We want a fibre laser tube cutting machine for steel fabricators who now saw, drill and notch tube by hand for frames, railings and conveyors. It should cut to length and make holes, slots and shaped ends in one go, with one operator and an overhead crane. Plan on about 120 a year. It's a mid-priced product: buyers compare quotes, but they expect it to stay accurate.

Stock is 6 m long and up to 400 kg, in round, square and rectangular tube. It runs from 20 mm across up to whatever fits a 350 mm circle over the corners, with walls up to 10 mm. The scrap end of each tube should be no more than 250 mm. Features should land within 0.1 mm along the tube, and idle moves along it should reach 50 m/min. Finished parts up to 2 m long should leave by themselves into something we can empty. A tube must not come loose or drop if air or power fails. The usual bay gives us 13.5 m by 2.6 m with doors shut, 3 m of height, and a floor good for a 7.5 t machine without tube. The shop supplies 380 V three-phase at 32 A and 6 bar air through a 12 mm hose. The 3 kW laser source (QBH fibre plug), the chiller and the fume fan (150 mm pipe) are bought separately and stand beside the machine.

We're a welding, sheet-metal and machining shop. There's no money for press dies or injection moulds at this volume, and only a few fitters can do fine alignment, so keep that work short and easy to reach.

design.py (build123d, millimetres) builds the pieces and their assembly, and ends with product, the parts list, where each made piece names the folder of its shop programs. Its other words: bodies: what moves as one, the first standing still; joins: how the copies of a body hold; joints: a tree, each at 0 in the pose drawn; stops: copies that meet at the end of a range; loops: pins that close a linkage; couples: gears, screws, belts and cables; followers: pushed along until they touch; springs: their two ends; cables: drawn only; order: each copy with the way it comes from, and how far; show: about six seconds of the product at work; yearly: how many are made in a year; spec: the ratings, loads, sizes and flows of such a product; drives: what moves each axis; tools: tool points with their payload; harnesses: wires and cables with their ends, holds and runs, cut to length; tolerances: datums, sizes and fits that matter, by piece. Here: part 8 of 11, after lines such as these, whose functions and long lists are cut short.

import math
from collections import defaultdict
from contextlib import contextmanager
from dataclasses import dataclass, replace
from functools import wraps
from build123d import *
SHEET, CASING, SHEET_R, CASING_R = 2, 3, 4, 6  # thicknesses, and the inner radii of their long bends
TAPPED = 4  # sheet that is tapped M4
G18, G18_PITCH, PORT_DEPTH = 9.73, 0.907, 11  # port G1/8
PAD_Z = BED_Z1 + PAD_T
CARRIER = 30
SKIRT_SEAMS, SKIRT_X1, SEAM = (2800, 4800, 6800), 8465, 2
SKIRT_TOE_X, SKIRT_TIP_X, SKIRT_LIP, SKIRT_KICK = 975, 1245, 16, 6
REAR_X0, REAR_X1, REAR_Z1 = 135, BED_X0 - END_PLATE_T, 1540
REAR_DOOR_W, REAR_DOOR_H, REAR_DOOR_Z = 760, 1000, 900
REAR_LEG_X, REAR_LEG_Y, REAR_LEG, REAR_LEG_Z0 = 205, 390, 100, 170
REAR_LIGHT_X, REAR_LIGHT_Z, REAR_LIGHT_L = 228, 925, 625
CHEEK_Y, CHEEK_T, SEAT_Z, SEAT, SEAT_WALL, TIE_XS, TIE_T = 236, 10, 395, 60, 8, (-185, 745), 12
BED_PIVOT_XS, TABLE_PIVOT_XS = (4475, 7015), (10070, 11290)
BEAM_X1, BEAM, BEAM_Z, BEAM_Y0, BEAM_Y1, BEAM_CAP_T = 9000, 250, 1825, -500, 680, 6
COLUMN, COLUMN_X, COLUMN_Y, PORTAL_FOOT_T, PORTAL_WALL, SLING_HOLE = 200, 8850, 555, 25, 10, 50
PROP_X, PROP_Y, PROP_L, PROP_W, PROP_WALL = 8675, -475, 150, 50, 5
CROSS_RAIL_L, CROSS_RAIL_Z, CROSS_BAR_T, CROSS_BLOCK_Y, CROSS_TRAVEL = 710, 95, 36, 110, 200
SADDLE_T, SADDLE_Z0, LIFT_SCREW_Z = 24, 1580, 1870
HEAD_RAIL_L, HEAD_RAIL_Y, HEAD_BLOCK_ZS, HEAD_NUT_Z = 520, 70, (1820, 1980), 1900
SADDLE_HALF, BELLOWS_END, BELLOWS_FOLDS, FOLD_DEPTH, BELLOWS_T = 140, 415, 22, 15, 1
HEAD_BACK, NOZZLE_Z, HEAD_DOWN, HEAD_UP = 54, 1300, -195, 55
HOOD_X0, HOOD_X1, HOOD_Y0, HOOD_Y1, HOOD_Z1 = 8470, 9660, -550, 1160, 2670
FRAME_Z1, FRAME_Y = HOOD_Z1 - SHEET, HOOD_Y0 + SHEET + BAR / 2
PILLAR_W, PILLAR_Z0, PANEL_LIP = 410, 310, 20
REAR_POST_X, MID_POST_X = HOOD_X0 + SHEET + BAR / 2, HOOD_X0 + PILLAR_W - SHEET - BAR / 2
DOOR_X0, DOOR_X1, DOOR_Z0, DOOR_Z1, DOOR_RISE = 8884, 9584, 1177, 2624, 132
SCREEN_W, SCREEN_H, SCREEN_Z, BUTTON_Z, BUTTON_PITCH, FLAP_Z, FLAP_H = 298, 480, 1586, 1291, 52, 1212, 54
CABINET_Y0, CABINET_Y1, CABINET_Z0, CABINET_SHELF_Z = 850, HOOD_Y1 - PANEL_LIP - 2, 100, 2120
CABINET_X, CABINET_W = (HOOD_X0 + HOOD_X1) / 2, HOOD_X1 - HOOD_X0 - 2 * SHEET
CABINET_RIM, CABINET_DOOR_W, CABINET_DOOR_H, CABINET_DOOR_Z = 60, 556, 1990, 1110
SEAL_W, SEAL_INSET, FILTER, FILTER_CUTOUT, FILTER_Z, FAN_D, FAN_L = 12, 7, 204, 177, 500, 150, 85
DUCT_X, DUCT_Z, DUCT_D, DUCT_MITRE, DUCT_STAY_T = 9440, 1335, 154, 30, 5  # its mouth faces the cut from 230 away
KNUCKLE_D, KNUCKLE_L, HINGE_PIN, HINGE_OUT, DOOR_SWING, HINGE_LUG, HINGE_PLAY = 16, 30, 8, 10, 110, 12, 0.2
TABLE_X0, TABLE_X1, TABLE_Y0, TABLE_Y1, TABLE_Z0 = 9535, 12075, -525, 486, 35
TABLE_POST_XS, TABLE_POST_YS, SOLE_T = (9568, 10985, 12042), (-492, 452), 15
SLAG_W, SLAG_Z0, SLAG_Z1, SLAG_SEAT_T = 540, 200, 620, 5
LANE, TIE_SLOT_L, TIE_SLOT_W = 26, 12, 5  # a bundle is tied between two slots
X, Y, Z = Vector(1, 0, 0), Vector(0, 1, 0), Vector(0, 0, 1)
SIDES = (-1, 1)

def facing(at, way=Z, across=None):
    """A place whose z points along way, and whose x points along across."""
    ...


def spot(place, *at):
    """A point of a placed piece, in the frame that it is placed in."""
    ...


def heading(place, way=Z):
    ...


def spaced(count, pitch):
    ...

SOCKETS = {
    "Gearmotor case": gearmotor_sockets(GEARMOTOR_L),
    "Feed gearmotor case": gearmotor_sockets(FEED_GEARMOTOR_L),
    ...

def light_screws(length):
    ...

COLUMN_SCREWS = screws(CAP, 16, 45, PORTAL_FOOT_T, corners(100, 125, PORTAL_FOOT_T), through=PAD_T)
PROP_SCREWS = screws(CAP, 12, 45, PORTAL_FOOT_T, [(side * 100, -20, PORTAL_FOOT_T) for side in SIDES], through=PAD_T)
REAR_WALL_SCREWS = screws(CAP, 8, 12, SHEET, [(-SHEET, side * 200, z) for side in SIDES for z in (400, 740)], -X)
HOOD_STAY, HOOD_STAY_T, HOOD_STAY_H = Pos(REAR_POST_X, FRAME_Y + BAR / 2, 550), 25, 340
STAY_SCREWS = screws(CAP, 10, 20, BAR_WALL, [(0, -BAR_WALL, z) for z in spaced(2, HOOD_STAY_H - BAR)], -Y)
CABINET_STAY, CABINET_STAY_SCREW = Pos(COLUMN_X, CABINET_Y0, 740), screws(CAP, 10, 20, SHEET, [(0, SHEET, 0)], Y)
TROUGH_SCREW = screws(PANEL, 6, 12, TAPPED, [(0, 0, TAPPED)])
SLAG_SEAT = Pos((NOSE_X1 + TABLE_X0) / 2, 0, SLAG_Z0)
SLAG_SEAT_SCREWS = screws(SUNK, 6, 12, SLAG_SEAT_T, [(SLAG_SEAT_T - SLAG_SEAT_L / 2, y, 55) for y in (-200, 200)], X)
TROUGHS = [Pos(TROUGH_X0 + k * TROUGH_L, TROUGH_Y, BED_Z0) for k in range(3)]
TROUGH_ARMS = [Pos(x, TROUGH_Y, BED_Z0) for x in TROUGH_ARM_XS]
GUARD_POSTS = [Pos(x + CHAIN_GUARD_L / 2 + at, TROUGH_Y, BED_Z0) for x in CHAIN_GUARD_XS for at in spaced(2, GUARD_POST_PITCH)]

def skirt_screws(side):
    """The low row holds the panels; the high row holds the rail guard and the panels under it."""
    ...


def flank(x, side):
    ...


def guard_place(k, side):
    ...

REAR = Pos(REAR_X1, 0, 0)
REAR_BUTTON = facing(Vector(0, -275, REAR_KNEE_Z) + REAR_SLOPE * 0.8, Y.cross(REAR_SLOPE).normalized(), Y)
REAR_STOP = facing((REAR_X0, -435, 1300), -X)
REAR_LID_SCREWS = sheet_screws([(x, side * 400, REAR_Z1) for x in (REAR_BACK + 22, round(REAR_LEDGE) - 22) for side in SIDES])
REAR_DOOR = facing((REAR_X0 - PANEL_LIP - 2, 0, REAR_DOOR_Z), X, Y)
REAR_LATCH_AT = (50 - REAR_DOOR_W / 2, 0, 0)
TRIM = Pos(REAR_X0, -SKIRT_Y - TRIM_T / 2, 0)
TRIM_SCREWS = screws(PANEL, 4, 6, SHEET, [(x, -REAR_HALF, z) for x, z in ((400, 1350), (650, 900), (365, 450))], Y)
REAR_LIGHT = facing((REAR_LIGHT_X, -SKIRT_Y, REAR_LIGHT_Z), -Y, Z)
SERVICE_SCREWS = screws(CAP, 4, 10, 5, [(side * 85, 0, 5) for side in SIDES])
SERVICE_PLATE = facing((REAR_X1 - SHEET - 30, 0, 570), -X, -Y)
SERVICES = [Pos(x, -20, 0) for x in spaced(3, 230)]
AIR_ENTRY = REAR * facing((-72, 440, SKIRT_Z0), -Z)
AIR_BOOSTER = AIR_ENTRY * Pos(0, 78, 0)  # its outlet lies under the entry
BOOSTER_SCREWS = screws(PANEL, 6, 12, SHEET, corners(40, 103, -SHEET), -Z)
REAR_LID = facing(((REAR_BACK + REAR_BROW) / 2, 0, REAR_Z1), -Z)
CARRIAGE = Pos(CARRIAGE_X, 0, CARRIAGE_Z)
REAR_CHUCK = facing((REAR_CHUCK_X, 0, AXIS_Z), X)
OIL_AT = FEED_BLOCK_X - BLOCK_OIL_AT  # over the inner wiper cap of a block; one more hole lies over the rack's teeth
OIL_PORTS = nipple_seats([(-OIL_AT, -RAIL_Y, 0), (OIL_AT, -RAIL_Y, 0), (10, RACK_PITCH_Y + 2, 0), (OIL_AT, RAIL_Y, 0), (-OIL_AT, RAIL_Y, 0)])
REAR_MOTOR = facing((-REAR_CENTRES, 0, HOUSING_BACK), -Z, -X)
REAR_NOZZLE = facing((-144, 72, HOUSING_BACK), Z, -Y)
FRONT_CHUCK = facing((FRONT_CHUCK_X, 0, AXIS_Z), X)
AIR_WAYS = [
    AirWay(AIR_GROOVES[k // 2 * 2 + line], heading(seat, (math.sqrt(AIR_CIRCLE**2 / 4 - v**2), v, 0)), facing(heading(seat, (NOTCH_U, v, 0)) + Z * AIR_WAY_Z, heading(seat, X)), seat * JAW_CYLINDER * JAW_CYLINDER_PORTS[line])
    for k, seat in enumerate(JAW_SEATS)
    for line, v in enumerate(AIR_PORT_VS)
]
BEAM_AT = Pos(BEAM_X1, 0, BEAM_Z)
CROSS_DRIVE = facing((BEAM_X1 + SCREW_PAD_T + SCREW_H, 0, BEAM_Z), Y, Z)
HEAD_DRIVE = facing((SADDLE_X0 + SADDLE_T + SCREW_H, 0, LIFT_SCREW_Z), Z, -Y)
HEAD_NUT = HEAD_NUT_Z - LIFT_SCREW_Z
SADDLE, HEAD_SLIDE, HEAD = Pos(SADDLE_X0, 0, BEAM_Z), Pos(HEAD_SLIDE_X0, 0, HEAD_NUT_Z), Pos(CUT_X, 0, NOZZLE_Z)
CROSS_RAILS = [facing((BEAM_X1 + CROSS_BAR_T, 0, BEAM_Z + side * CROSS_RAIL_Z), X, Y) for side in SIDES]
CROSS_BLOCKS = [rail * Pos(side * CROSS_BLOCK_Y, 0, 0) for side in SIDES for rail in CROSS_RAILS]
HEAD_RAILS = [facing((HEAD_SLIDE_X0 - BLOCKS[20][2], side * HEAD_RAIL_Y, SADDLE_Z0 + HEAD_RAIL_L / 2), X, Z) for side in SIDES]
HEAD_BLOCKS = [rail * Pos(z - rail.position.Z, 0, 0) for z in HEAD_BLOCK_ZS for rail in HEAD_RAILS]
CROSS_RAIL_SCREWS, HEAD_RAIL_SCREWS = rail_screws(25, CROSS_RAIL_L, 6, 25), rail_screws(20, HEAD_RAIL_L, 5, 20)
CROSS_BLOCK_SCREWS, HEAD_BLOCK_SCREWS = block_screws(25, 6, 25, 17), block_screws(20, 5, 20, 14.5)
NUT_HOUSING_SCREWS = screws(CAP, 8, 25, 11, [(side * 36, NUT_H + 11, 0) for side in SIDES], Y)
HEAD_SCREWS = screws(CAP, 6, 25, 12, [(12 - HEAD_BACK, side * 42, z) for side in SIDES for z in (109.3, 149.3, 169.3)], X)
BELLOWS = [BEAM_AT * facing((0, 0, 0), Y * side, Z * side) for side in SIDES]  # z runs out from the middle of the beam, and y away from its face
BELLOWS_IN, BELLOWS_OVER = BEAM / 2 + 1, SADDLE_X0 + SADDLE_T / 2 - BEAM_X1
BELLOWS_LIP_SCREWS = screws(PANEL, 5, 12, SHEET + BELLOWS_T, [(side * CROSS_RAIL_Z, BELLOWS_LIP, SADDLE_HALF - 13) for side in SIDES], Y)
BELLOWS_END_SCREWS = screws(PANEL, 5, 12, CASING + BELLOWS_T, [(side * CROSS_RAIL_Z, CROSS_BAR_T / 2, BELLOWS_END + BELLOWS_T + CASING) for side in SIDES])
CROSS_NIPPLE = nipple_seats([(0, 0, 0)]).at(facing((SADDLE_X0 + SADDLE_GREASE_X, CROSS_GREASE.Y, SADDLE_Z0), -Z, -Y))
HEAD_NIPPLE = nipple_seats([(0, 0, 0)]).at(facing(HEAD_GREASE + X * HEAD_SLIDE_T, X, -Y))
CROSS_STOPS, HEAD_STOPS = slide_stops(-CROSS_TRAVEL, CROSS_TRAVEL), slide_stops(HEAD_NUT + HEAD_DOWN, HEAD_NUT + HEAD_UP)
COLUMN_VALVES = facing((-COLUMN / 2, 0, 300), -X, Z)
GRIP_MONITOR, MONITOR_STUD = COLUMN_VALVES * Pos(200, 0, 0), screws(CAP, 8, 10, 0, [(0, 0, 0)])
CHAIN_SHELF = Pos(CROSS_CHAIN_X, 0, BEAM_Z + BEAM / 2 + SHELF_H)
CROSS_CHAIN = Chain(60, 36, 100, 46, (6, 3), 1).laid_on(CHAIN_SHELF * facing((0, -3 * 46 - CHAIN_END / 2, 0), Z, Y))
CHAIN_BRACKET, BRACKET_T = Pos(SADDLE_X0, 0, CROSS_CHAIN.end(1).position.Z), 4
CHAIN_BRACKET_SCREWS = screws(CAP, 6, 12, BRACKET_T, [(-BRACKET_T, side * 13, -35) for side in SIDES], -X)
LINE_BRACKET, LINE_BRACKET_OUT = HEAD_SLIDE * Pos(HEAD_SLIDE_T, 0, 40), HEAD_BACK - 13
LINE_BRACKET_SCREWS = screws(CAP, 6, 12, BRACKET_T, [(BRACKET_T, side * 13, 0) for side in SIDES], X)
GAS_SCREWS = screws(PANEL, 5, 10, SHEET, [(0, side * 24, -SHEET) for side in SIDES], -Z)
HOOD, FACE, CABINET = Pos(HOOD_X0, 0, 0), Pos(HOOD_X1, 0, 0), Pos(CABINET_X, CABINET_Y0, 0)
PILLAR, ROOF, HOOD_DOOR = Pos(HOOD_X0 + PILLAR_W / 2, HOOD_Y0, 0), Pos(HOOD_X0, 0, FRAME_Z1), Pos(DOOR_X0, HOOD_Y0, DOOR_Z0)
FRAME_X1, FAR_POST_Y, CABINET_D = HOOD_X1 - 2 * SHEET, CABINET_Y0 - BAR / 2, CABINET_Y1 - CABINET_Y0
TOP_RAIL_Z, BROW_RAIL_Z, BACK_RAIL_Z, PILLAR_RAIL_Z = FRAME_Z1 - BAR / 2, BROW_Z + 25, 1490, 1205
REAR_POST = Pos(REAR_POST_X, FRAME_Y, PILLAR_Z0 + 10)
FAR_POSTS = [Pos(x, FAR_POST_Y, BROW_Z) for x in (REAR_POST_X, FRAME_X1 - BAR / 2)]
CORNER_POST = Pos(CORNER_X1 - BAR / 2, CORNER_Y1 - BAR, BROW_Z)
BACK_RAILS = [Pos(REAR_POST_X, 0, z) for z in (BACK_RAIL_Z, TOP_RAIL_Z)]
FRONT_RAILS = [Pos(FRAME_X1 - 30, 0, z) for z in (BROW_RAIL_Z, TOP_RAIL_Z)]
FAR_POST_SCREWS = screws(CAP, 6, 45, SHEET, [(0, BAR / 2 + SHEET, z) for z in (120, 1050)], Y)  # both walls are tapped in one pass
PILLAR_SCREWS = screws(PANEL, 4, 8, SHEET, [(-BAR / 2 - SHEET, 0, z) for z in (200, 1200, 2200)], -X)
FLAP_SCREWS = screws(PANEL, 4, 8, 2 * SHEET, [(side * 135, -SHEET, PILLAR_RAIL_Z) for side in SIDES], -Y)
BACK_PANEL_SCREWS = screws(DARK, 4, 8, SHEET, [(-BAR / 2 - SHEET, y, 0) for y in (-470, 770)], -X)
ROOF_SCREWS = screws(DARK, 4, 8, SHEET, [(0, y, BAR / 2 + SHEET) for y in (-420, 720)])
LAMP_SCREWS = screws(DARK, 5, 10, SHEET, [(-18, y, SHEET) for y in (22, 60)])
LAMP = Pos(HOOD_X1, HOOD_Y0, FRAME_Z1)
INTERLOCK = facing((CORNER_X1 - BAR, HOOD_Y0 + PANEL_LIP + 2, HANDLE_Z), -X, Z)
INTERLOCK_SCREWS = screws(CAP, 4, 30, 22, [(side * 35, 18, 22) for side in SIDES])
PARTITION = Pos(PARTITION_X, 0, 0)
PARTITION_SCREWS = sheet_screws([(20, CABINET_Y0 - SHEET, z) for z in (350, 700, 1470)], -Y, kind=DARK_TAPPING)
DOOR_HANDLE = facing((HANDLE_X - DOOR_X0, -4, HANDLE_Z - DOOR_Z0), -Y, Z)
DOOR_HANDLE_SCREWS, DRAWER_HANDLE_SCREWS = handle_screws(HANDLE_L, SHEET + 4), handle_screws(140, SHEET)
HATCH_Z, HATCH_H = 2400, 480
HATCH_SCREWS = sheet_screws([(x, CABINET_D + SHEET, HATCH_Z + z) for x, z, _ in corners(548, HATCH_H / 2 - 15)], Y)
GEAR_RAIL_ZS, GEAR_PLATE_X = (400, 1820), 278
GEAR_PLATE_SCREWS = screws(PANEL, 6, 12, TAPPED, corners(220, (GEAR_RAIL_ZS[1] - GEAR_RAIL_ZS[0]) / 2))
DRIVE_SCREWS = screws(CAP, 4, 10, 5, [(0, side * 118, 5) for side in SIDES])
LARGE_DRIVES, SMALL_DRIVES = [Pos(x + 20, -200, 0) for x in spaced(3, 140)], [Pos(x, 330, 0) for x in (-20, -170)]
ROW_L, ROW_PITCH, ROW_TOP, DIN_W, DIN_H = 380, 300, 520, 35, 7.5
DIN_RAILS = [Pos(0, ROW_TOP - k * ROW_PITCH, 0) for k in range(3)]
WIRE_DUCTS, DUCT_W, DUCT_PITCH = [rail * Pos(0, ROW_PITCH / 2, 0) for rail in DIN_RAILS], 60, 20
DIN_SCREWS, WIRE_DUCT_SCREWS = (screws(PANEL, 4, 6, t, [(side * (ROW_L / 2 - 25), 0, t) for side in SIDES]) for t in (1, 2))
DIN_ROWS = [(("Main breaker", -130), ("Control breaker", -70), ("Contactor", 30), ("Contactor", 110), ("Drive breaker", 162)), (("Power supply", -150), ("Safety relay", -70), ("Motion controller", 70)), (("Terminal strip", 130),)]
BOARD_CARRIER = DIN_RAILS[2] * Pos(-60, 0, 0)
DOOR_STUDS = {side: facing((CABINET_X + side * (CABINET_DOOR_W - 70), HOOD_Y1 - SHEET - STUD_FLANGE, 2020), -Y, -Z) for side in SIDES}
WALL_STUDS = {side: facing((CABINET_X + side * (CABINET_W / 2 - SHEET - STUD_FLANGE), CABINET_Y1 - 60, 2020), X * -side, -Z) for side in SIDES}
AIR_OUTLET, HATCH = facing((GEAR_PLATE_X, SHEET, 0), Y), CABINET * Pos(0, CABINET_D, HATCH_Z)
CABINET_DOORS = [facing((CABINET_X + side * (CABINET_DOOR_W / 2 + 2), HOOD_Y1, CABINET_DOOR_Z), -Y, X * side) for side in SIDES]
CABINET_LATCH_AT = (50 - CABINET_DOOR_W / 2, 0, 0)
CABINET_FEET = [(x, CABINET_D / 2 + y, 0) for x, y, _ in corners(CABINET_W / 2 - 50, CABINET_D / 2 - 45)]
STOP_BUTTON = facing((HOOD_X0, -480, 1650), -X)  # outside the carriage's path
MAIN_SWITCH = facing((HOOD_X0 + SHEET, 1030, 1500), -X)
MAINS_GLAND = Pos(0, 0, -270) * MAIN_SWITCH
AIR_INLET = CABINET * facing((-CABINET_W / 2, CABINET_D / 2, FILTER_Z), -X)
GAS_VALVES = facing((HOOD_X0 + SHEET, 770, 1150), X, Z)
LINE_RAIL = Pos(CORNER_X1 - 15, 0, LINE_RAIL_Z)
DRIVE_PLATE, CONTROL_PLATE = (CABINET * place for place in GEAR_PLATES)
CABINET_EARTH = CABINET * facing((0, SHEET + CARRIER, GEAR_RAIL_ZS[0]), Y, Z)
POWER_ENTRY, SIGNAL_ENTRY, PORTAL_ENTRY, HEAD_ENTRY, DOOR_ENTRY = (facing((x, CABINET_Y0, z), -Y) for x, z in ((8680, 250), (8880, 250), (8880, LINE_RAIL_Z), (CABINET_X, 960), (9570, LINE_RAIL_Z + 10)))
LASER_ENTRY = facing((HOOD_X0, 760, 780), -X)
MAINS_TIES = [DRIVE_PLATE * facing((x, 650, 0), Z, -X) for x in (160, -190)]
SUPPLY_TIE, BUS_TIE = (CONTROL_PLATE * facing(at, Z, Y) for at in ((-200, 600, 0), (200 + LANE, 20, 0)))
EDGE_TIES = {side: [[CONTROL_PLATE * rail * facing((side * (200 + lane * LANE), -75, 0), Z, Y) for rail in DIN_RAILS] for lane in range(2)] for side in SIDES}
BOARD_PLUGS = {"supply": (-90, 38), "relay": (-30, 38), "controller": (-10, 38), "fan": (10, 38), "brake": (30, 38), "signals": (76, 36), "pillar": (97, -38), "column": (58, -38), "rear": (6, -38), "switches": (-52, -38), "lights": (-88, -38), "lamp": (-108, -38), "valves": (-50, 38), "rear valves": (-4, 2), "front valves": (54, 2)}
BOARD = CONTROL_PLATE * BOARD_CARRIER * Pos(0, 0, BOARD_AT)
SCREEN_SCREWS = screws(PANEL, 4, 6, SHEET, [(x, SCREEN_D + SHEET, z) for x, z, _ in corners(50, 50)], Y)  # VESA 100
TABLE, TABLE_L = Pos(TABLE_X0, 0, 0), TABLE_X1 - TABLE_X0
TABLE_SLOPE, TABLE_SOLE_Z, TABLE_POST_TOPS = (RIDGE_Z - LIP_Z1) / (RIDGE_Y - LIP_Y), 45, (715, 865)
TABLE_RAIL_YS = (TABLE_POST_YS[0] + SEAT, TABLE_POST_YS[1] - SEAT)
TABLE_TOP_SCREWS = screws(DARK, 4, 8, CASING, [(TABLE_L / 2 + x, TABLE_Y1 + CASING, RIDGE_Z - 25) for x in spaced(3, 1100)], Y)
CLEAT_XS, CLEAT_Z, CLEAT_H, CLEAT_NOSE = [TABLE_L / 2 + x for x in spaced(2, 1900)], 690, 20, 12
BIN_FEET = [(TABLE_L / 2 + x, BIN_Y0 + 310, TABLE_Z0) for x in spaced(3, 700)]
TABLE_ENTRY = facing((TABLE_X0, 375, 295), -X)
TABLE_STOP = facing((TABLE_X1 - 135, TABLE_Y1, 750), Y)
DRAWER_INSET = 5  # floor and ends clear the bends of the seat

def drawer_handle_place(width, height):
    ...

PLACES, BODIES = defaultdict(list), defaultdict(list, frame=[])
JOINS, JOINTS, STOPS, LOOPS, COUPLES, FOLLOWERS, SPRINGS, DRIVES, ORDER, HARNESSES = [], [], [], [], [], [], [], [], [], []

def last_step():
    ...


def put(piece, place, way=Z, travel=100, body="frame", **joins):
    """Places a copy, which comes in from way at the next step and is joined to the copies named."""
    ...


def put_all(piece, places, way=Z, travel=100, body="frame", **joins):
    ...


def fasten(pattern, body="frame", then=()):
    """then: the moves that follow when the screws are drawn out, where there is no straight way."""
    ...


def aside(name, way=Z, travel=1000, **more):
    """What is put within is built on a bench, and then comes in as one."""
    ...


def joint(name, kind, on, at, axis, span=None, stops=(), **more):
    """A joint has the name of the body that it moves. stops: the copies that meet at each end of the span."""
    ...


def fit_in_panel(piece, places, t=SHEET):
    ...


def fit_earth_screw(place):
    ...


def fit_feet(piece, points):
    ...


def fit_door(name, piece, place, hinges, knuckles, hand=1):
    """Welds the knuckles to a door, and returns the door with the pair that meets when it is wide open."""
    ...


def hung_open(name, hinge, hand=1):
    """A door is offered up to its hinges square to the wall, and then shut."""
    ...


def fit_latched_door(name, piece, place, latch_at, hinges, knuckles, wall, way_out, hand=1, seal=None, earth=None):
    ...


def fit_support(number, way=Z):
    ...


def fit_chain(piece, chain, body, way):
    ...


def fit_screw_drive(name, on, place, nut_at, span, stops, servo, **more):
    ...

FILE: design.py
def fit_portal():
    column_foot, prop_foot = Pos(COLUMN_X, COLUMN_Y, PAD_Z), Pos(PROP_X, PROP_Y, PAD_Z)
    middle, standing = BEAM_AT * Pos(-BEAM / 2, 0, 0), Pos(0, 0, PORTAL_FOOT_T)
    with aside("portal"):
        beam = put("Portal beam", middle)
        for side, y in zip(SIDES, (BEAM_Y0, BEAM_Y1)):
            put("Beam cap", middle * Pos(0, y + side * BEAM_CAP_T / 2, 0), Y * side, weld=beam)
        put("Column foot", column_foot, -Z, weld=put("Portal column", column_foot * standing, -Z, weld=beam))
        prop = put("Portal prop", prop_foot * standing, -X, weld=beam)
        put("Prop foot", prop_foot, -Z, weld=prop)
        put("Mouth cheek", HOOD, -X, weld=prop)
        put_all("Cross rail bar", CROSS_RAILS, X, weld=beam)
        put("Cross screw pad", CROSS_DRIVE, X, weld=beam)
        put("Chain shelf", CHAIN_SHELF, weld=beam)
    fasten(COLUMN_SCREWS.at(column_foot), then=[Z * 30, X * -400])
    fasten(PROP_SCREWS.at(prop_foot))
    put("Valve island", column_foot * standing * COLUMN_VALVES, -X)
    fasten(SERVICE_SCREWS.at(column_foot * standing * COLUMN_VALVES))
    put("Grip monitor", column_foot * standing * GRIP_MONITOR, -X, 30)
    put_all("Cross rail", CROSS_RAILS, X)
    fasten(CROSS_RAIL_SCREWS.at(*CROSS_RAILS))
    for side, pair in zip(SIDES, (CROSS_BLOCKS[:2], CROSS_BLOCKS[2:])):
        put_all("Cross block", pair, Y * side, 320, "cross")
    fit_screw_drive("cross", "frame", CROSS_DRIVE, 0, (-CROSS_TRAVEL, CROSS_TRAVEL), CROSS_STOPS, "Cross servo")
    put("Saddle", SADDLE, X, 100, "cross")
    fasten(CROSS_BLOCK_SCREWS.at(*CROSS_BLOCKS), "cross")
    fasten(NUT_HOUSING_SCREWS.at(CROSS_DRIVE), "cross")
    put_all("Angled nipple", CROSS_NIPPLE.seats, -Z, 10, "cross")
    put_all("Head rail", HEAD_RAILS, X, 100, "cross")
    fasten(HEAD_RAIL_SCREWS.at(*HEAD_RAILS), "cross")
    fit_screw_drive("head", "cross", HEAD_DRIVE, HEAD_NUT, (HEAD_DOWN, HEAD_UP), HEAD_STOPS, "Head servo", brake=True)
    for z, pair in zip(HEAD_BLOCK_ZS, (HEAD_BLOCKS[:2], HEAD_BLOCKS[2:])):
        put_all("Head block", pair, [Z * (SADDLE_Z0 + HEAD_RAIL_L + 45 - z), X * 200], body="head")
    put("Head slide", HEAD_SLIDE, X, 100, "head")
    fasten(HEAD_BLOCK_SCREWS.at(*HEAD_BLOCKS), "head")
    fasten(NUT_HOUSING_SCREWS.at(HEAD_DRIVE * Pos(0, 0, HEAD_NUT)), "head")
    put_all("Angled nipple", HEAD_NIPPLE.seats, X, 10, "head")
    for side, near_or_far, place in zip(SIDES, ("Near", "Far"), BELLOWS):
        put(f"{near_or_far} slide cover", SADDLE, Y * side, 130, "cross")
        ends = [list(spot(place, 0, BELLOWS_OVER + FOLD_DEPTH / 2, z)) for z in (BELLOWS_END + BELLOWS_T, SADDLE_HALF)]
        SPRINGS.append({"copy": put("Cross bellows", place, X, 150, "cross"), "from": ["frame", ends[0]], "to": ["cross", ends[1]]})
        put(f"{near_or_far} bellows plate", place, X, 120)
        fasten(BELLOWS_LIP_SCREWS.at(place), "cross")
        fasten(BELLOWS_END_SCREWS.at(place))
    put("Cutting head", HEAD, X, 100, "head")
    fasten(HEAD_SCREWS.at(HEAD), "head")
    put("Nozzle", HEAD, -Z, 20, "head")
    put("Line bracket", LINE_BRACKET, X, 50, "head")
    fasten(LINE_BRACKET_SCREWS.at(LINE_BRACKET), "head")
    put("Chain bracket", CHAIN_BRACKET, -X, 50, "cross")
    fasten(CHAIN_BRACKET_SCREWS.at(CHAIN_BRACKET), "cross")
    fit_chain("Cross chain", CROSS_CHAIN, "cross", [X * -300])


def fit_rear_housing():
    """Returns the places of the door's hinges, their knuckles, and the wall that it shuts on."""
    hinges = [facing((REAR_X0 - PANEL_LIP - 2 - HINGE_OUT, REAR_DOOR_W / 2 + 2, REAR_DOOR_Z + z), Z, -Y) for z in (-350, 350)]
    with aside("rear housing", -X, 1400):
        front = put("Rear housing front", REAR)
        put("Service plate", SERVICE_PLATE, -X, weld=front)
        back = put("Rear housing back", REAR, -X, 700, weld=front)
        for side, piece in zip(SIDES, ("Rear housing side", "Rear housing far side")):
            put(piece, flank(REAR_X0, side), Y * side, weld=(front, back))
            leg = put("Rear leg", Pos(REAR_LEG_X, side * REAR_LEG_Y, REAR_LEG_Z0), -Z, 150, weld=back)
            put("Rear sole", Pos(REAR_LEG_X, side * REAR_LEG_Y, REAR_LEG_Z0 - SOLE_T), -Z, weld=leg)
        knuckles = put_all("Deep knuckle", hinges, -X, weld=back)
        fit_feet("Tall foot", [(REAR_LEG_X, side * REAR_LEG_Y) for side in SIDES])
        put("Round grommet", AIR_ENTRY, -Z, 20, snap=back)
        put("Air booster", AIR_BOOSTER, -Z, 150)
        fasten(BOOSTER_SCREWS.at(AIR_BOOSTER), then=[X * -430, Z * 1300])
        put("Rear trim", TRIM, -Y)
        fasten(TRIM_SCREWS, then=[Y * 300])
        put("Rear light", REAR_LIGHT, -Y)
        fasten(light_screws(REAR_LIGHT_L).at(REAR_LIGHT), then=[Y * 300, X * -300])
        fit_in_panel("Clamp button", [REAR * REAR_BUTTON])
        fit_in_panel("Stop button", [REAR_STOP])
    fasten(REAR_WALL_SCREWS.at(REAR), then=[X * -450, Z * 1200])
    for piece, place in zip(("Air unit", "Valve island", "Oil pump"), SERVICES):
        put(piece, SERVICE_PLATE * place, [X * -250, Z * 300, X * -500])
    fasten(SERVICE_SCREWS.at(*SERVICES).at(SERVICE_PLATE))
    return hinges, knuckles, back


def close_rear_housing(hinges, knuckles, back):
    fit_latched_door("rear door", "Rear door", REAR_DOOR, REAR_LATCH_AT, hinges, knuckles, back, [X * 80, Z * 700])
    put("Rear lid", REAR * REAR_LID)
    fasten(REAR_LID_SCREWS.at(REAR))


def fit_skirts():
    for side in SIDES:
        (low, high), way = skirt_screws(side), [Y * side * 100, Z * 700]
        put("Far rear skirt" if side > 0 else "Rear skirt", flank(SKIRT_TOE_X, side), way)
        for x0, x1 in zip(SKIRT_SEAMS, SKIRT_SEAMS[1:]):
            put("Middle skirt", flank(x1, side) * Rot(0, 0, 180) if side > 0 else flank(x0, side), way)
        put("Far front skirt" if side > 0 else "Front skirt", flank(SKIRT_SEAMS[2], side), way)
        fasten(low)
        for k in SIDES:
            put("Left rail guard" if k == side else "Right rail guard", guard_place(k, side), way)
        fasten(high)
    put_all("Chain trough", TROUGHS, Z, 700)
    fasten(TROUGH_SCREW.at(*TROUGH_ARMS, *GUARD_POSTS))


def cabinet_hinges(side):
    return [facing((CABINET_X + side * (CABINET_DOOR_W + 4), HOOD_Y1 + HINGE_OUT, CABINET_DOOR_Z + z), Z, -X) for z in (-700, 700)]


def fit_cabinet():
    """Returns the front, and the knuckles of each door."""
    with aside("cabinet", Y, 500):
        shell = put("Cabinet shell", CABINET)
        floor = put("Cabinet floor", CABINET * Pos(0, 0, CABINET_Z0), Y, 320, weld=shell)
        put("Cabinet shelf", CABINET * Pos(0, 0, CABINET_SHELF_Z), Y, 320, weld=shell)
        put("Cabinet roof", CABINET * Pos(0, 0, HOOD_Z1 - CASING), Y, 320, weld=shell)
        put_all("Gear rail", [CABINET * Pos(0, SHEET + CARRIER / 2, z) for z in GEAR_RAIL_ZS], Y, 320, weld=shell)
        front = put("Cabinet front", CABINET, Y, weld=(shell, floor))
        put_all("Cabinet sole", [CABINET * Pos(x, CABINET_D / 2, CABINET_Z0 - SOLE_T) for x, _, _ in CABINET_FEET[::2]], -Z, weld=floor)
        knuckles = {side: put_all("Deep knuckle" if side > 0 else "Left deep knuckle", cabinet_hinges(side), Y, weld=front) for side in SIDES}
        fit_feet("Cabinet foot", [(CABINET_X + x, CABINET_Y0 + y) for x, y, _ in CABINET_FEET])
        put_all("Oblong grommet", (POWER_ENTRY, SIGNAL_ENTRY, PORTAL_ENTRY), -Y, 20, snap=shell)
        put_all("Round grommet", (HEAD_ENTRY, DOOR_ENTRY), -Y, 20, snap=shell)
        put("Mains gland", MAINS_GLAND, -X, 20, snap=shell)
        for place in WALL_STUDS.values():
            put("Earth stud", place, [heading(place) * 90, Y * 200], weld=shell)
        fit_switchgear()
        put("Cabinet fan", AIR_INLET, -X, FAN_L + 10, snap=shell)
        lay_cabinet_wires()
        put("Partition", PARTITION, -Y, 200)
        fasten(PARTITION_SCREWS.at(PARTITION))
    fasten(CABINET_STAY_SCREW.at(CABINET_STAY))
    return front, knuckles


def fit_switchgear():
    plates = DRIVE_PLATE, CONTROL_PLATE
    fit_in_panel("Main switch handle", [MAIN_SWITCH])
    for piece, place in zip(("Drive plate", "Control plate"), plates):
        put(piece, place, Y, 320)
    fasten(GEAR_PLATE_SCREWS.at(*plates))
    for piece, places in (("Large drive", LARGE_DRIVES), ("Small drive", SMALL_DRIVES)):
        put_all(piece, [plates[0] * place for place in places], Y, 320)
        fasten(DRIVE_SCREWS.at(*places).at(plates[0]))
    put("Main switch", MAIN_SWITCH, [X * 120, Y * 300])
    put_all("Wire duct", [plates[1] * place for place in WIRE_DUCTS], Y, 320)
    rails = put_all("DIN rail", [plates[1] * place for place in DIN_RAILS], Y, 320)
    fasten((DIN_SCREWS.at(*DIN_RAILS) + WIRE_DUCT_SCREWS.at(*WIRE_DUCTS)).at(plates[1]))
    for rail, place, row in zip(rails, DIN_RAILS, DIN_ROWS):
        for piece, x in row:
            put(piece, plates[1] * place * Pos(x, 0, 0), Y, 320, snap=rail)
    put("Field board", BOARD, Y, 320, snap=put("Board carrier", CONTROL_PLATE * BOARD_CARRIER, Y, 320, snap=rails[2]))
    fit_earth_screw(CABINET_EARTH)


def close_cabinet(front, knuckles):
    for k, (side, name, place) in enumerate(zip(SIDES, ("drive door", "control door"), CABINET_DOORS)):
        fit_latched_door(name, "Cabinet door", place, CABINET_LATCH_AT, cabinet_hinges(side), knuckles[side], front, [Y * -100, Z * (HATCH_Z - CABINET_DOOR_Z), Y * 300], side, "Door seal", DOOR_STUDS[side])
        lay_door_earth(name, k + 1, k + 3)
    put("Outlet filter", HATCH * AIR_OUTLET, Y, 30, snap=put("Cabinet hatch", HATCH, Y))
    fasten(HATCH_SCREWS.at(CABINET))


def fit_hood():
    """Returns the places of the door's hinges, their knuckles, and the interlock that it shuts on."""
    with aside("hood frame", Z, 2400):
        rear = put("Hood rear post", REAR_POST)
        short = put_all("Pillar rail", [Pos(PILLAR.position.X, FRAME_Y, z) for z in (PILLAR_RAIL_Z, TOP_RAIL_Z)], X, weld=rear)
        mid = put("Hood mid post", Pos(MID_POST_X, FRAME_Y, PILLAR_RAIL_Z), X, weld=short)
        corner = put("Hood corner post", CORNER_POST, X, weld=put("Door lintel", Pos(MID_POST_X, FRAME_Y, TOP_RAIL_Z), X, weld=mid))
        for post, piece, places, near in zip(FAR_POSTS, ("Hood back rail", "Hood front rail"), (BACK_RAILS, FRONT_RAILS), (rear, corner)):
            rails = put_all(piece, places, Y, 1400, weld=near)
            put("Hood far post", post, Y, weld=rails)
        put("Line rail", LINE_RAIL, -X, weld=(corner, "Hood far post-2"))
        stays = [put("Duct stay", Pos(DUCT_X, 0, place.position.Z), -X, weld=rail) for place, rail in zip(FRONT_RAILS, rails)]
        put("Fume duct", Pos(DUCT_X, 0, DUCT_Z), -X, weld=stays)
        dark = put("Dark face panel", FACE, X, weld=rails)
        put("Face bead", FACE, X, weld=dark)
    fasten(STAY_SCREWS.at(HOOD_STAY))
    for side, post in zip(SIDES, FAR_POSTS):
        fasten(FAR_POST_SCREWS.at(post), then=[Y * 210, X * -side * 70, Y * 150])
    hinges = [Pos(DOOR_X0 - 2, HOOD_Y0 - HINGE_OUT, z) for z in (DOOR_Z0 + 200, DOOR_Z1 - 200)]
    with aside("pillar", -Y, 200):
        pillar = put("Pillar", PILLAR)
        knuckles = put_all("Frame knuckle", hinges, -Y, weld=pillar)
        screen = PILLAR * Pos(0, 0, SCREEN_Z)
        put("Screen", screen, -Y)
        put("Screen yoke", screen, Y)
        fasten(SCREEN_SCREWS.at(screen))
        buttons = [PILLAR * facing((x, 0, BUTTON_Z), -Y) for x in spaced(6, BUTTON_PITCH)]
        fit_in_panel("Pale button", [buttons[0], *buttons[3:]])
        fit_in_panel("Dark button", buttons[1:3])
    fasten(PILLAR_SCREWS.at(REAR_POST))
    STAGES["pillar up"] = last_step()
    put("Blanking plate", PILLAR * Pos(0, 0, FLAP_Z), -Y)
    fasten(FLAP_SCREWS.at(PILLAR))
    interlock = put("Door interlock", INTERLOCK, -Y)
    fasten(INTERLOCK_SCREWS.at(INTERLOCK))
    put("Hood back panel", HOOD, -X, 60)
    fasten(BACK_PANEL_SCREWS.at(*BACK_RAILS))
    fit_in_panel("Stop button", [STOP_BUTTON])
    put("Safety edge", HOOD, -X, 60, glue=("Hood back panel-1", "Mouth cheek-1"))
    put("Oblong grommet", LASER_ENTRY, -X, 20, snap="Hood back panel-1")
    put("Gas valves", GAS_VALVES, [X * 70, Z * 1700])
    fasten(GAS_SCREWS.at(GAS_VALVES))
    put("White face panel", FACE, X, glue=("Cabinet shell-1", dark))
    put("Hood roof", ROOF)
    fasten(ROOF_SCREWS.at(BACK_RAILS[1], FRONT_RAILS[1]))
    put("Warning lamp", LAMP, X, 200)
    fasten(LAMP_SCREWS.at(LAMP))
    return hinges, knuckles, interlock


def close_hood(hinges, knuckles, interlock):
    name = "hood door"
    with hung_open(name, hinges[0]):
        door, wide_open = fit_door(name, "Hood door", HOOD_DOOR, hinges, knuckles)
        put("Door pane", HOOD_DOOR, -Y, 50, name, glue=door)
        put("Interlock magnet", INTERLOCK, Y, 50, name, glue=door)
        put("Door handle", HOOD_DOOR * DOOR_HANDLE, -Y, 50, name)
        fasten(DOOR_HANDLE_SCREWS.at(HOOD_DOOR * DOOR_HANDLE), name)
    for hinge, eye in zip(hinges, knuckles):
        put("Hinge pin", hinge, Z, 90, press=eye)
    joint(name, "hinge", "frame", spot(hinges[0]), -Z, (0, DOOR_SWING), ((door, interlock), wide_open), holds_by="hand")  # shut, it is held by the magnet of its switch


def fit_table():
    with aside("table", X, 600):
        rail_z = SEAT_Z - SEAT / 2
        rails = [put("Table rail", TABLE * Pos(CASING, TABLE_RAIL_YS[0], rail_z))]
        seats = put_all("Table seat tube", [Pos(x + tie, 0, rail_z) for x in TABLE_PIVOT_XS for tie in TIE_XS], Y, weld=rails)
        rails.append(put("Table rail", TABLE * Pos(CASING, TABLE_RAIL_YS[1], rail_z), Y, weld=seats))
        rows = []
        for side, piece, y, rail in zip(SIDES, ("Table front post", "Table back post"), TABLE_POST_YS, rails):
            rows.append(put_all(piece, [Pos(x, y, TABLE_SOLE_Z + SOLE_T) for x in TABLE_POST_XS], Y * side, weld=rail))
            put("Table sole", TABLE * Pos(0, y, TABLE_SOLE_Z), -Z, weld=rows[-1])
        pairs = list(zip(*rows))
        for x, side, pair in zip(TABLE_POST_XS, (1, -1, -1), pairs):
            put("Table rib", Pos(x + side * (SEAT / 2 + 3), 0, 0), Z, 300, weld=pair)
        walls = [put("Table front wall", TABLE * Pos(0, TABLE_Y0, 0), -Y, weld=rows[0]), put("Table back wall", TABLE * Pos(0, TABLE_Y1, 0), Y, weld=rows[1])]
        walls.append(put("Bin", TABLE, -Y, weld=walls[0]))
        walls.append(put("Bin floor", TABLE, X, TABLE_L, weld=(walls[0], walls[-1])))
        put("Table inner end", TABLE, -X, weld=walls)
        put("Table outer end", Pos(TABLE_X1 - CASING, 0, 0), X, weld=walls)
        fit_feet("Short foot", [(x, y) for x in TABLE_POST_XS for y in TABLE_POST_YS])
        put("Table grommet", TABLE_ENTRY, -X, 20, snap="Table inner end-1")
        fit_in_panel("Stop button", [TABLE_STOP], TAPPED)
        fit_feet("Bin foot", [(TABLE_X0 + x, y) for x, y, _ in BIN_FEET])
        put("Bin mat", TABLE, Z, 800, rests=walls[-1])
        fit_support(3)
        fit_support(4, [Z * 90, X * -80, Z * 900])
        with aside("table top", [(Y + Z * TABLE_SLOPE) * (CLEAT_NOSE + 2), Z * 300]):
            put_all("Top cleat", [TABLE * Pos(x, 0, 0) for x in CLEAT_XS], -Z, weld=put("Table top", TABLE))
        fasten(TABLE_TOP_SCREWS.at(TABLE))
        with aside("slag seat", -X, 100):
            drawer_stop = put("Drawer stop", SLAG_SEAT * Pos(0, SLAG_W / 2, SLAG_SEAT_T), weld=put("Slag seat", SLAG_SEAT, weld="Table inner end-1"))
    fasten(SLAG_SEAT_SCREWS.at(SLAG_SEAT))
    return drawer_stop


def fit_drawer(piece, place, size, stop, castors=()):
    name, (length, width, height) = piece.lower(), size
    handle = place * drawer_handle_place(width, height)
    with aside(name, -Y, 1400):
        trough = put(piece, place, body=name)
        for side in SIDES:
            put(f"{piece} end", place * Pos(side * ((length - SHEET) / 2 - DRAWER_INSET), 0, 0), X * side, 50, name, weld=trough)
        put("Drawer handle", handle, -Y, 50, name)
        fasten(DRAWER_HANDLE_SCREWS.at(handle), name)
        if castors:
            put_all("Castor", [place * Pos(*at) for at in castors], -Z, 30, name)
            put_all("Nut M10", [place * Pos(x, y, SHEET) for x, y, _ in castors], Z, 30, name)
    joint(name, "slide", "frame", spot(place), -Y, (0, width + 100), ((trough, stop), None), comes_out=True, lifts_off=True)  # the scrap drawer rolls on its castors


# ---------------------------------------------------------------- cables and hoses

# The free lengths between the ends and holds of each harness, in the order of its runs
CUT_LENGTHS = {
    "Oil tube 1": [125, 205],
    "Oil tube 2": [185, 125, 145],
    "Oil tube 3": [255, 135],
    "Oil tube 4": [225, 170, 145],
    "Oil tube 5": [200, 135, 140],
    "Gear oil tube": [190, 275, 250],
    "Front jaw 1 open": [130],
    "Front jaw 2 open": [130],
    "Front jaw 3 open": [105],
    "Front jaw 4 open": [105],
    **{f"Front jaw {k + 1} {line}": [length] for k in range(4) for line, length in (("shut", 140), ("hold", 100))},
    "Supply cable": [53, 280],
    "Main switch wires": [325],
    "Cabinet earth": [620],
    "Drive door earth": [315],
    "Control door earth": [315],
    "24 V fan": [165, 255],
    "Board cable": [380],
    "Drive mains 1": [140],
    "Drive mains 4": [310, 540],
    "Head servo": [180, 170, 185, 630, 250, 410, 435],
    "Cross servo": [180, 170, 185, 600, 315, 280],
    "Bed earth": [225, 255, 700],
    "Rear chuck motor": [180, 170, 1140, 515, 315, 310, 700, 730],
    "Feed motor": [180, 170, 1050, 515, 305, 310, 410, 235],
    "Front chuck motor": [180, 170, 1245, 485, 430, 430],
    "Carriage lights": [250, 530, 1205, 515, 335, 320, 390, 405, 455],
    "Bed harness": [250, 255, 340, 555, 450, 1105, 6745, 735, 515, 845, 845, 1795, 705, 135, 640, 470, 495, 140, 145, 270, 675],
    "Hood harness": [250, 255, 340, 585, 590, 590, 210, 335, 1490, 525, 420, 295, 365, 365, 265, 500, 100, 65, 65, 65, 65, 65, 64],
    "Grip monitor lead": [340],
    "Door harness": [145, 700, 880, 265],
    "Booster hose": [340],
    "Rear island supply": [55],
    "Front island supply": [395, 9000],
    "Support 1 hoses": [460, 445, 455, 3750, 575, 270, 340],
    "Support 2 hoses": [505, 490, 500, 6285, 575, 270, 340],
    "Carriage hoses": [780, 540, 585, 635, 670, 5435, 300, 305, 460, 185, 175, 180, 165, 710, 350],
    "Air ring hose 1": [345],
    "Air ring hose 2": [325],
    "Air ring hose 3": [310],
    "Air ring hose 4": [325],
    "Table hoses": [120, 115, 155, 150, 795, 575, 660, 945, 445, 215, 445, 215, 605, 385, 1100, 540, 325],
    "Head lines": [865, 770, 475, 1610, 280, 490, 500, 735, 530, 355, 305, 280],
    "Plug water link": [110],
    "Head water link": [88],
    "Laser cable": [345, 570, 1065],
}
CORE_COLOURS = ("white", "brown", "green", "yellow", "grey", "pink", "blue", "red", "black", "violet", "grey-pink", "red-blue", "white-green", "brown-green")  # DIN 47100
MAINS_COLOURS = ("brown", "black", "grey", "green-yellow")
PHASES, BOARD_NETS, STAGES = ("L1", "L2", "L3"), {}, {}
CONTROL_PHASES = "L1C", "L2C"  # behind the control breaker, ahead of the contactors
PC_24V, CABINET_24V, LOAD_24V, SENSOR_24V = "+24V_PC", "+24V_CAB", "+24V_LOAD", "+24V_SENS"  # behind the board's four fuses
VALVE_24V = "+24V_VALVE"  # behind an instant contact of the safety relay
REAR_COILS, FRONT_COILS = ([f"VALVE_{first + k}{coil}" for k in range(4) for coil in "AB"] for first in (1, 5))


def mouth_of(copy, socket):
    piece, number = copy.rsplit("-", 1)
    return PLACES[piece][int(number) - 1] * SOCKETS[piece][socket].mouth

class Harness:
    """It is laid after the step that was written last. Ends and holds return their names, for the runs and the wires.

    prewired: it is connected in the cabinet while that stands apart, and comes with it as a coil.
    """

    def __init__(self, name, prewired=False):
        self.ends, self.holds, self.runs, self.loose, self.cables = {}, {}, [], [], []
        self.lengths, self.nets, self.prewired = iter(CUT_LENGTHS.get(name, ())), defaultdict(list), prewired
        HARNESSES.append({"name": name, "after": STAGES["cabinet wired"] if prewired else last_step(), "ends": self.ends, "holds": self.holds, "runs": self.runs, "wires": self.loose, "cables": self.cables})

    def add(self, group, name, **words):
        copy = words.get("on") or words.get("tie")
        if self.prewired and any(copy in body for body in BODIES.values()) and Vector(words["at"]).Y < CABINET_Y0:
            words.setdefault("after", last_step())
        group[name] = {key: list(value) if isinstance(value, (Vector, tuple)) else value for key, value in words.items()}
        return name

    def end(self, copy, name, place=None, **more):
        """place: of a copy that is fitted later."""
        socket = SOCKETS[copy.rsplit("-", 1)[0]][name]
        mouth = mouth_of(copy, name) if place is None else place * socket.mouth
        if socket.by == "ferrule":
            more["pins"] = {str(k + 1): list(spot(mouth, x, 0, 0)) for k, x in enumerate(spaced(socket.ways, socket.size))}
        return self.add(self.ends, f"{copy} {name}", on=copy, by=socket.by, at=spot(mouth), out=heading(mouth), row=heading(mouth, X), **more)

    def port(self, copy, place, depth=0):
        return self.add(self.ends, copy, on=copy, by="fitting", at=spot(place, 0, 0, -depth), out=heading(place))

    def plug(self, name):
        BOARD_NETS[name] = self.nets[name]
        return self.add(self.ends, name, board="Field board-1", ref=f"J{list(BOARD_PLUGS).index(name) + 1}", out=heading(BOARD), keyed="coding pins", fitted_in_place=name != "signals")

    def outside(self, at, out):
        return self.add(self.ends, "outside", by="open", at=at, out=out)

    def tie(self, copy, seat, across, **more):
        return self.add(self.holds, f"tie {len(self.holds) + 1}", tie=copy, at=spot(seat, 0, 0, across / 2 + 0.5), along=heading(seat, X), **more)

    def ties(self, copy, seats, across, **more):
        return [self.tie(copy, seat, across, **more) for seat in seats]

    def pad(self, copy, at, along, **more):
        """A light cable is stuck down."""
        return self.add(self.holds, f"pad {len(self.holds) + 1}", by="tape", on=copy, at=at, along=along, **more)

    def fork(self, at, along):
        return self.add(self.holds, f"fork {len(self.holds) + 1}", at=at, along=along)

    def straight(self, start, end):
        """The length between two holds that lie in line."""
        if isinstance(end, str) and start in self.holds and end in self.holds:
            span = Vector(self.holds[end]["at"]) - Vector(self.holds[start]["at"])
            if all(span.cross(Vector(self.holds[hold]["along"])).length < 3 for hold in (start, end)):
                return round(span.length + 1)

    def run(self, first, *way, **more):
        """A dressed run takes its length from its points."""
        via = [first]
        for stop in way:
            if isinstance(via[-1], str):
                via.append(0 if more.get("dressed") else self.straight(via[-1], stop) or next(self.lengths, 0))
            via.append(stop if isinstance(stop, str) else list(stop))
        self.runs.append({"via": via, **{key.rstrip("_"): value for key, value in more.items()}})

    def in_chain(self, chain, fixed, moving):
        lane = spot(chain.place.inverse(), *self.holds[fixed]["at"]).Y
        way = [spot(chain.place, x, lane, z) for x, z in ((0, -chain.radius), (-chain.radius, 0), (0, chain.radius))]
        self.runs.append({"via": [fixed, chain.between_ties, *map(list, way), moving], "chain": True})

    def pin(self, end, net):
        """The contacts of an end are taken in turn."""
        self.nets[end].append(net)
        return str(len(self.nets[end]))

    def wires(self, mm2, colour, amps, start, end, nets):
        self.loose += [[net, f"{start}.{self.pin(start, net)}", f"{end}.{self.pin(end, net)}", f"{mm2} mm2 {'green-yellow' if net == 'PE' else colour}", 0 if net == "PE" else amps] for net in nets]

    def cable(self, kind, amps, start, end, nets, pins=None, colours=CORE_COLOURS):
        """kind: without its number of cores. pins: at the end, where a standard sets them."""
        cores = [[net, self.pin(start, net), pins[k] if pins else self.pin(end, net), colours[k], 0 if net == "PE" else amps] for k, net in enumerate(nets)]
        self.cables.append({"kind": f"{len(nets)}x{kind}", "from": start, "to": end, "cores": cores})

    def line(self, kind, d, start, end):
        self.cables.append({"kind": kind, "d": d, "from": start, "to": end})

    def hose(self, d, start, end):
        self.line({4: "PA hose 4x2.5", 6: "PU hose 6x4", 8: "PU hose 8x5.5", 12: "PU hose 12x8"}[d], d, start, end)


def through(entry, lane=0, reach=25):
    """Two points that lead a bundle out through a grommet."""
    return [spot(entry, lane * LANE, 0, side * reach) for side in SIDES]


def on_control_plate(*at):
    return spot(CONTROL_PLATE, *at)


def into_duct(harness, end):
    """The way from a terminal on the control plate, or from a plug of the board, through the nearest slot of its duct."""
    words, before = harness.ends[end], []
    if "board" in words:
        (x, y, z), side = spot(BOARD_CARRIER, *BOARD_PLUGS[end], 62), 1
        before = [on_control_plate(x, y, z)]
    else:
        (x, y, z), side = spot(CONTROL_PLATE.inverse(), *words["at"]), round(words["out"][2])
    duct = min((place.position.Y for place in WIRE_DUCTS), key=lambda level: abs(level - y - side * DUCT_W))
    slot, height = (x // DUCT_PITCH + 0.5) * DUCT_PITCH, min(z - 4, 50)
    return [*before, on_control_plate(slot, duct - side * 42, height), on_control_plate(slot, duct + 7 * (len(HARNESSES) % 5 - 2), height)]


def ducted(way, goal=None):
    """The words of a run whose way leads into a duct. With its goal close by, above or below, it only crosses the duct."""
    if goal is not None and abs(goal.X - way[-1].X) <= 2 * DUCT_W + abs(goal.Z - way[-1].Z):
        return {"dressed": True}
    level = spot(CONTROL_PLATE.inverse(), *way[-1]).Y
    return {"dressed": True, "in_": f"Wire duct-{round((WIRE_DUCTS[0].position.Y - level) / ROW_PITCH) + 1}"}


def duct_end(way, side, out=200):
    """Where a way that leads into a duct leaves it."""
    _, y, z = spot(CONTROL_PLATE.inverse(), *way[-1])
    return on_control_plate(side * out, y, z)


def lay_jaw_hoses():
    """The opening line goes straight from the lock valve to the cylinder, and the shutting line through the receiver."""
    for k, (shut, release) in enumerate(zip(AIR_WAYS[::2], AIR_WAYS[1::2]), 1):
        valve, cylinder, receiver = f"Lock valve-{k}", f"Jaw cylinder-{k}", f"Air receiver-{k}"
        h = Harness(f"Front jaw {k} open")
        ends = h.port(valve, FRONT_CHUCK * release.valve_port, PORT_DEPTH), h.port(cylinder, FRONT_CHUCK * release.cylinder_port, PORT_DEPTH)
        h.run(ends[0], sum((spot(FRONT_CHUCK * port, 0, 0, 26) / 2 for port in (release.valve_port, release.cylinder_port)), Vector()), ends[1])
        h.hose(6, *ends)

        h = Harness(f"Front jaw {k} shut")
        ends = h.port(valve, FRONT_CHUCK * shut.valve_port, PORT_DEPTH), h.end(receiver, "inlet")
        h.run(ends[0], spot(FRONT_CHUCK * shut.valve_port, 0, 0, 38) + X * 24, ends[1])
        h.hose(6, *ends)

        h = Harness(f"Front jaw {k} hold")
        ends = h.end(receiver, "outlet"), h.port(cylinder, FRONT_CHUCK * shut.cylinder_port, PORT_DEPTH)
        h.run(*ends)
        h.hose(6, *ends)


def lay_oil_tubes():
    for k, (port, x) in enumerate(zip(OIL_PORTS.seats, (-135, -85, -25, -45, -65))):
        h, (to_x, to_y, _) = Harness(f"Oil tube {k + 1}"), port.position
        ends, side = (h.end("Oil distributor-1", f"outlet {k + 1 + (to_y > 0)}"), h.port("Carriage plate-1", CARRIAGE * port)), math.copysign(1, to_y)
        across = [(x, y, Y * side) for y in ((-70, 70, 200) if side > 0 else (-265,))]
        along = [(u, side * 315, X) for u in (x + 95, to_x - 85)] if to_x == OIL_AT else [(x, 270, Y), (to_x + 85, 322, -X)] * (to_x < x and side > 0)
        h.run(ends[0], *[h.pad("Carriage plate-1", spot(CARRIAGE, u, v, 2.5), way) for u, v, way in across + along], spot(CARRIAGE * port, 0, 0, 35), ends[1])
        h.hose(4, *ends)


def lay_gear_oil_tube():
    h = Harness("Gear oil tube")
    ends = h.end("Oil distributor-1", "outlet 3"), h.end("Oil nozzle-1", "inlet")
    pads = h.pad("Carriage plate-1", spot(CARRIAGE, -50, -215, 2.5), X, after="Oil distributor-1"), h.pad("Gearmotor case-1", spot(REAR_CHUCK * REAR_MOTOR, 58.5, 0, -70), Z)
    h.run(ends[0], *pads, spot(REAR_CHUCK * REAR_NOZZLE, -45, 10, 70), ends[1])
    h.hose(4, *ends)


def lay_mains():
    h = Harness("Supply cable")
    ends = h.outside(spot(MAINS_GLAND, 0, 0, 70), X), h.end("Main switch-1", "line")
    h.run(ends[0], h.add(h.holds, "gland", by="Mains gland-1", at=spot(MAINS_GLAND, 0, 0, 17), along=X), ends[1])
    h.cable("6 cable", 20, *ends, (*PHASES, "PE"), colours=MAINS_COLOURS)

    h = Harness("Main switch wires")
    switch, breaker, earth, ties = h.end("Main switch-1", "load"), h.end("Main breaker-1", "line"), h.end("Terminal strip-1", "mains"), h.ties("Drive plate-1", MAINS_TIES, 12)
    to_breaker, to_earth = into_duct(h, breaker), into_duct(h, earth)
    h.run(switch, *ties, cover="sleeve")
    h.run(breaker, *to_breaker, duct_end(to_breaker, 1), ties[1], **ducted(to_breaker))
    h.run(earth, *to_earth, duct_end(to_earth, 1), *h.ties("Control plate-1", EDGE_TIES[1][0][1::-1], 5), on_control_plate(200, 620, 8), ties[1], dressed=True)
    h.wires(6, "black", 20, switch, breaker, PHASES)
    h.wires(6, "", 0, switch, earth, ["PE"])

    for name, start, end, mm2, colour, amps, nets in (
        ("Breaker to contactor", ("Main breaker-1", "load"), ("Contactor-1", "bottom"), 6, "black", 20, PHASES),
        ("Between the contactors", ("Contactor-1", "top"), ("Contactor-2", "top"), 6, "black", 19, PHASES),
        ("To the control breaker", ("Contactor-1", "branch"), ("Control breaker-1", "line"), 6, "black", 1.6, PHASES[:2]),
        ("To the power supply", ("Power supply-1", "line"), ("Control breaker-1", "load"), 1.5, "black", 1, CONTROL_PHASES),
        ("Power supply earth", ("Terminal strip-1", "supply"), ("Power supply-1", "earth"), 1.5, "", 0, ["PE"]),
        ("First contactor coil", ("Safety relay-1", "first"), ("Contactor-1", "coil"), 0.75, "blue", 0.2, ("K1_A1", "K1_A2", "K1_21", "K1_22")),
        ("Second contactor coil", ("Safety relay-1", "second"), ("Contactor-2", "coil"), 0.75, "blue", 0.2, ("K2_A1", "K2_A2", "K2_21", "K2_22")),
        ("Drive halt", ("Safety relay-1", "halt"), ("Motion controller-1", "enable"), 0.75, "blue", 0.1, ("ENABLE_A", "ENABLE_B")),
        ("To the drive breaker", ("Contactor-2", "branch"), ("Drive breaker-1", "line"), 6, "black", 4, PHASES),
    ):
        h = Harness(name)
        lay_in_ducts(h, h.end(*start), h.end(*end))
        h.wires(mm2, colour, amps, *h.ends, nets)


def lay_earth(name, copy, place, seats=(), way=()):
    h = Harness(f"{name} earth", prewired=True)
    ends = h.end("Terminal strip-1", name.lower()), h.add(h.ends, "screw", on=copy, by="ring M6", at=spot(place), out=heading(place, X), row=heading(place))
    h.run(ends[0], *h.ties("Control plate-1", seats, 5), *way, ends[1])
    h.wires(6, "", 0, *ends, ["PE"])


def lay_door_earth(door, *studs):
    """It hangs in a loop beside the hinge."""
    h, places = Harness(f"{door.capitalize()} earth"), [PLACES["Earth stud"][number - 1] for number in studs]
    ends = [h.add(h.ends, f"stud {number}", on=f"Earth stud-{number}", by="ring M6", at=spot(place), out=heading(place, X), row=heading(place)) for number, place in zip(studs, places)]
    h.run(ends[0], spot(places[0], 120, 0, 90), ends[1])
    h.wires(6, "", 0, *ends, ["PE"])


def lay_in_ducts(h, start, end):
    """From one duct up to the next, the wires go round the plate's edge."""
    out, back = into_duct(h, start), into_duct(h, end)
    riser = h.ties("Control plate-1", [seat for seat in (*EDGE_TIES[-1][0], SUPPLY_TIE) if out[-1].Z < seat.position.Z < back[-1].Z], 6)
    if riser:
        for terminal, way, tie in ((start, out, riser[0]), (end, back, riser[-1])):
            h.run(terminal, *way, duct_end(way, -1), tie, **ducted(way, Vector(h.holds[tie]["at"])))
        if len(riser) > 1:
            h.run(*riser)
    else:
        h.run(start, *out, *back[::-1], end, **ducted(out, back[-1]))
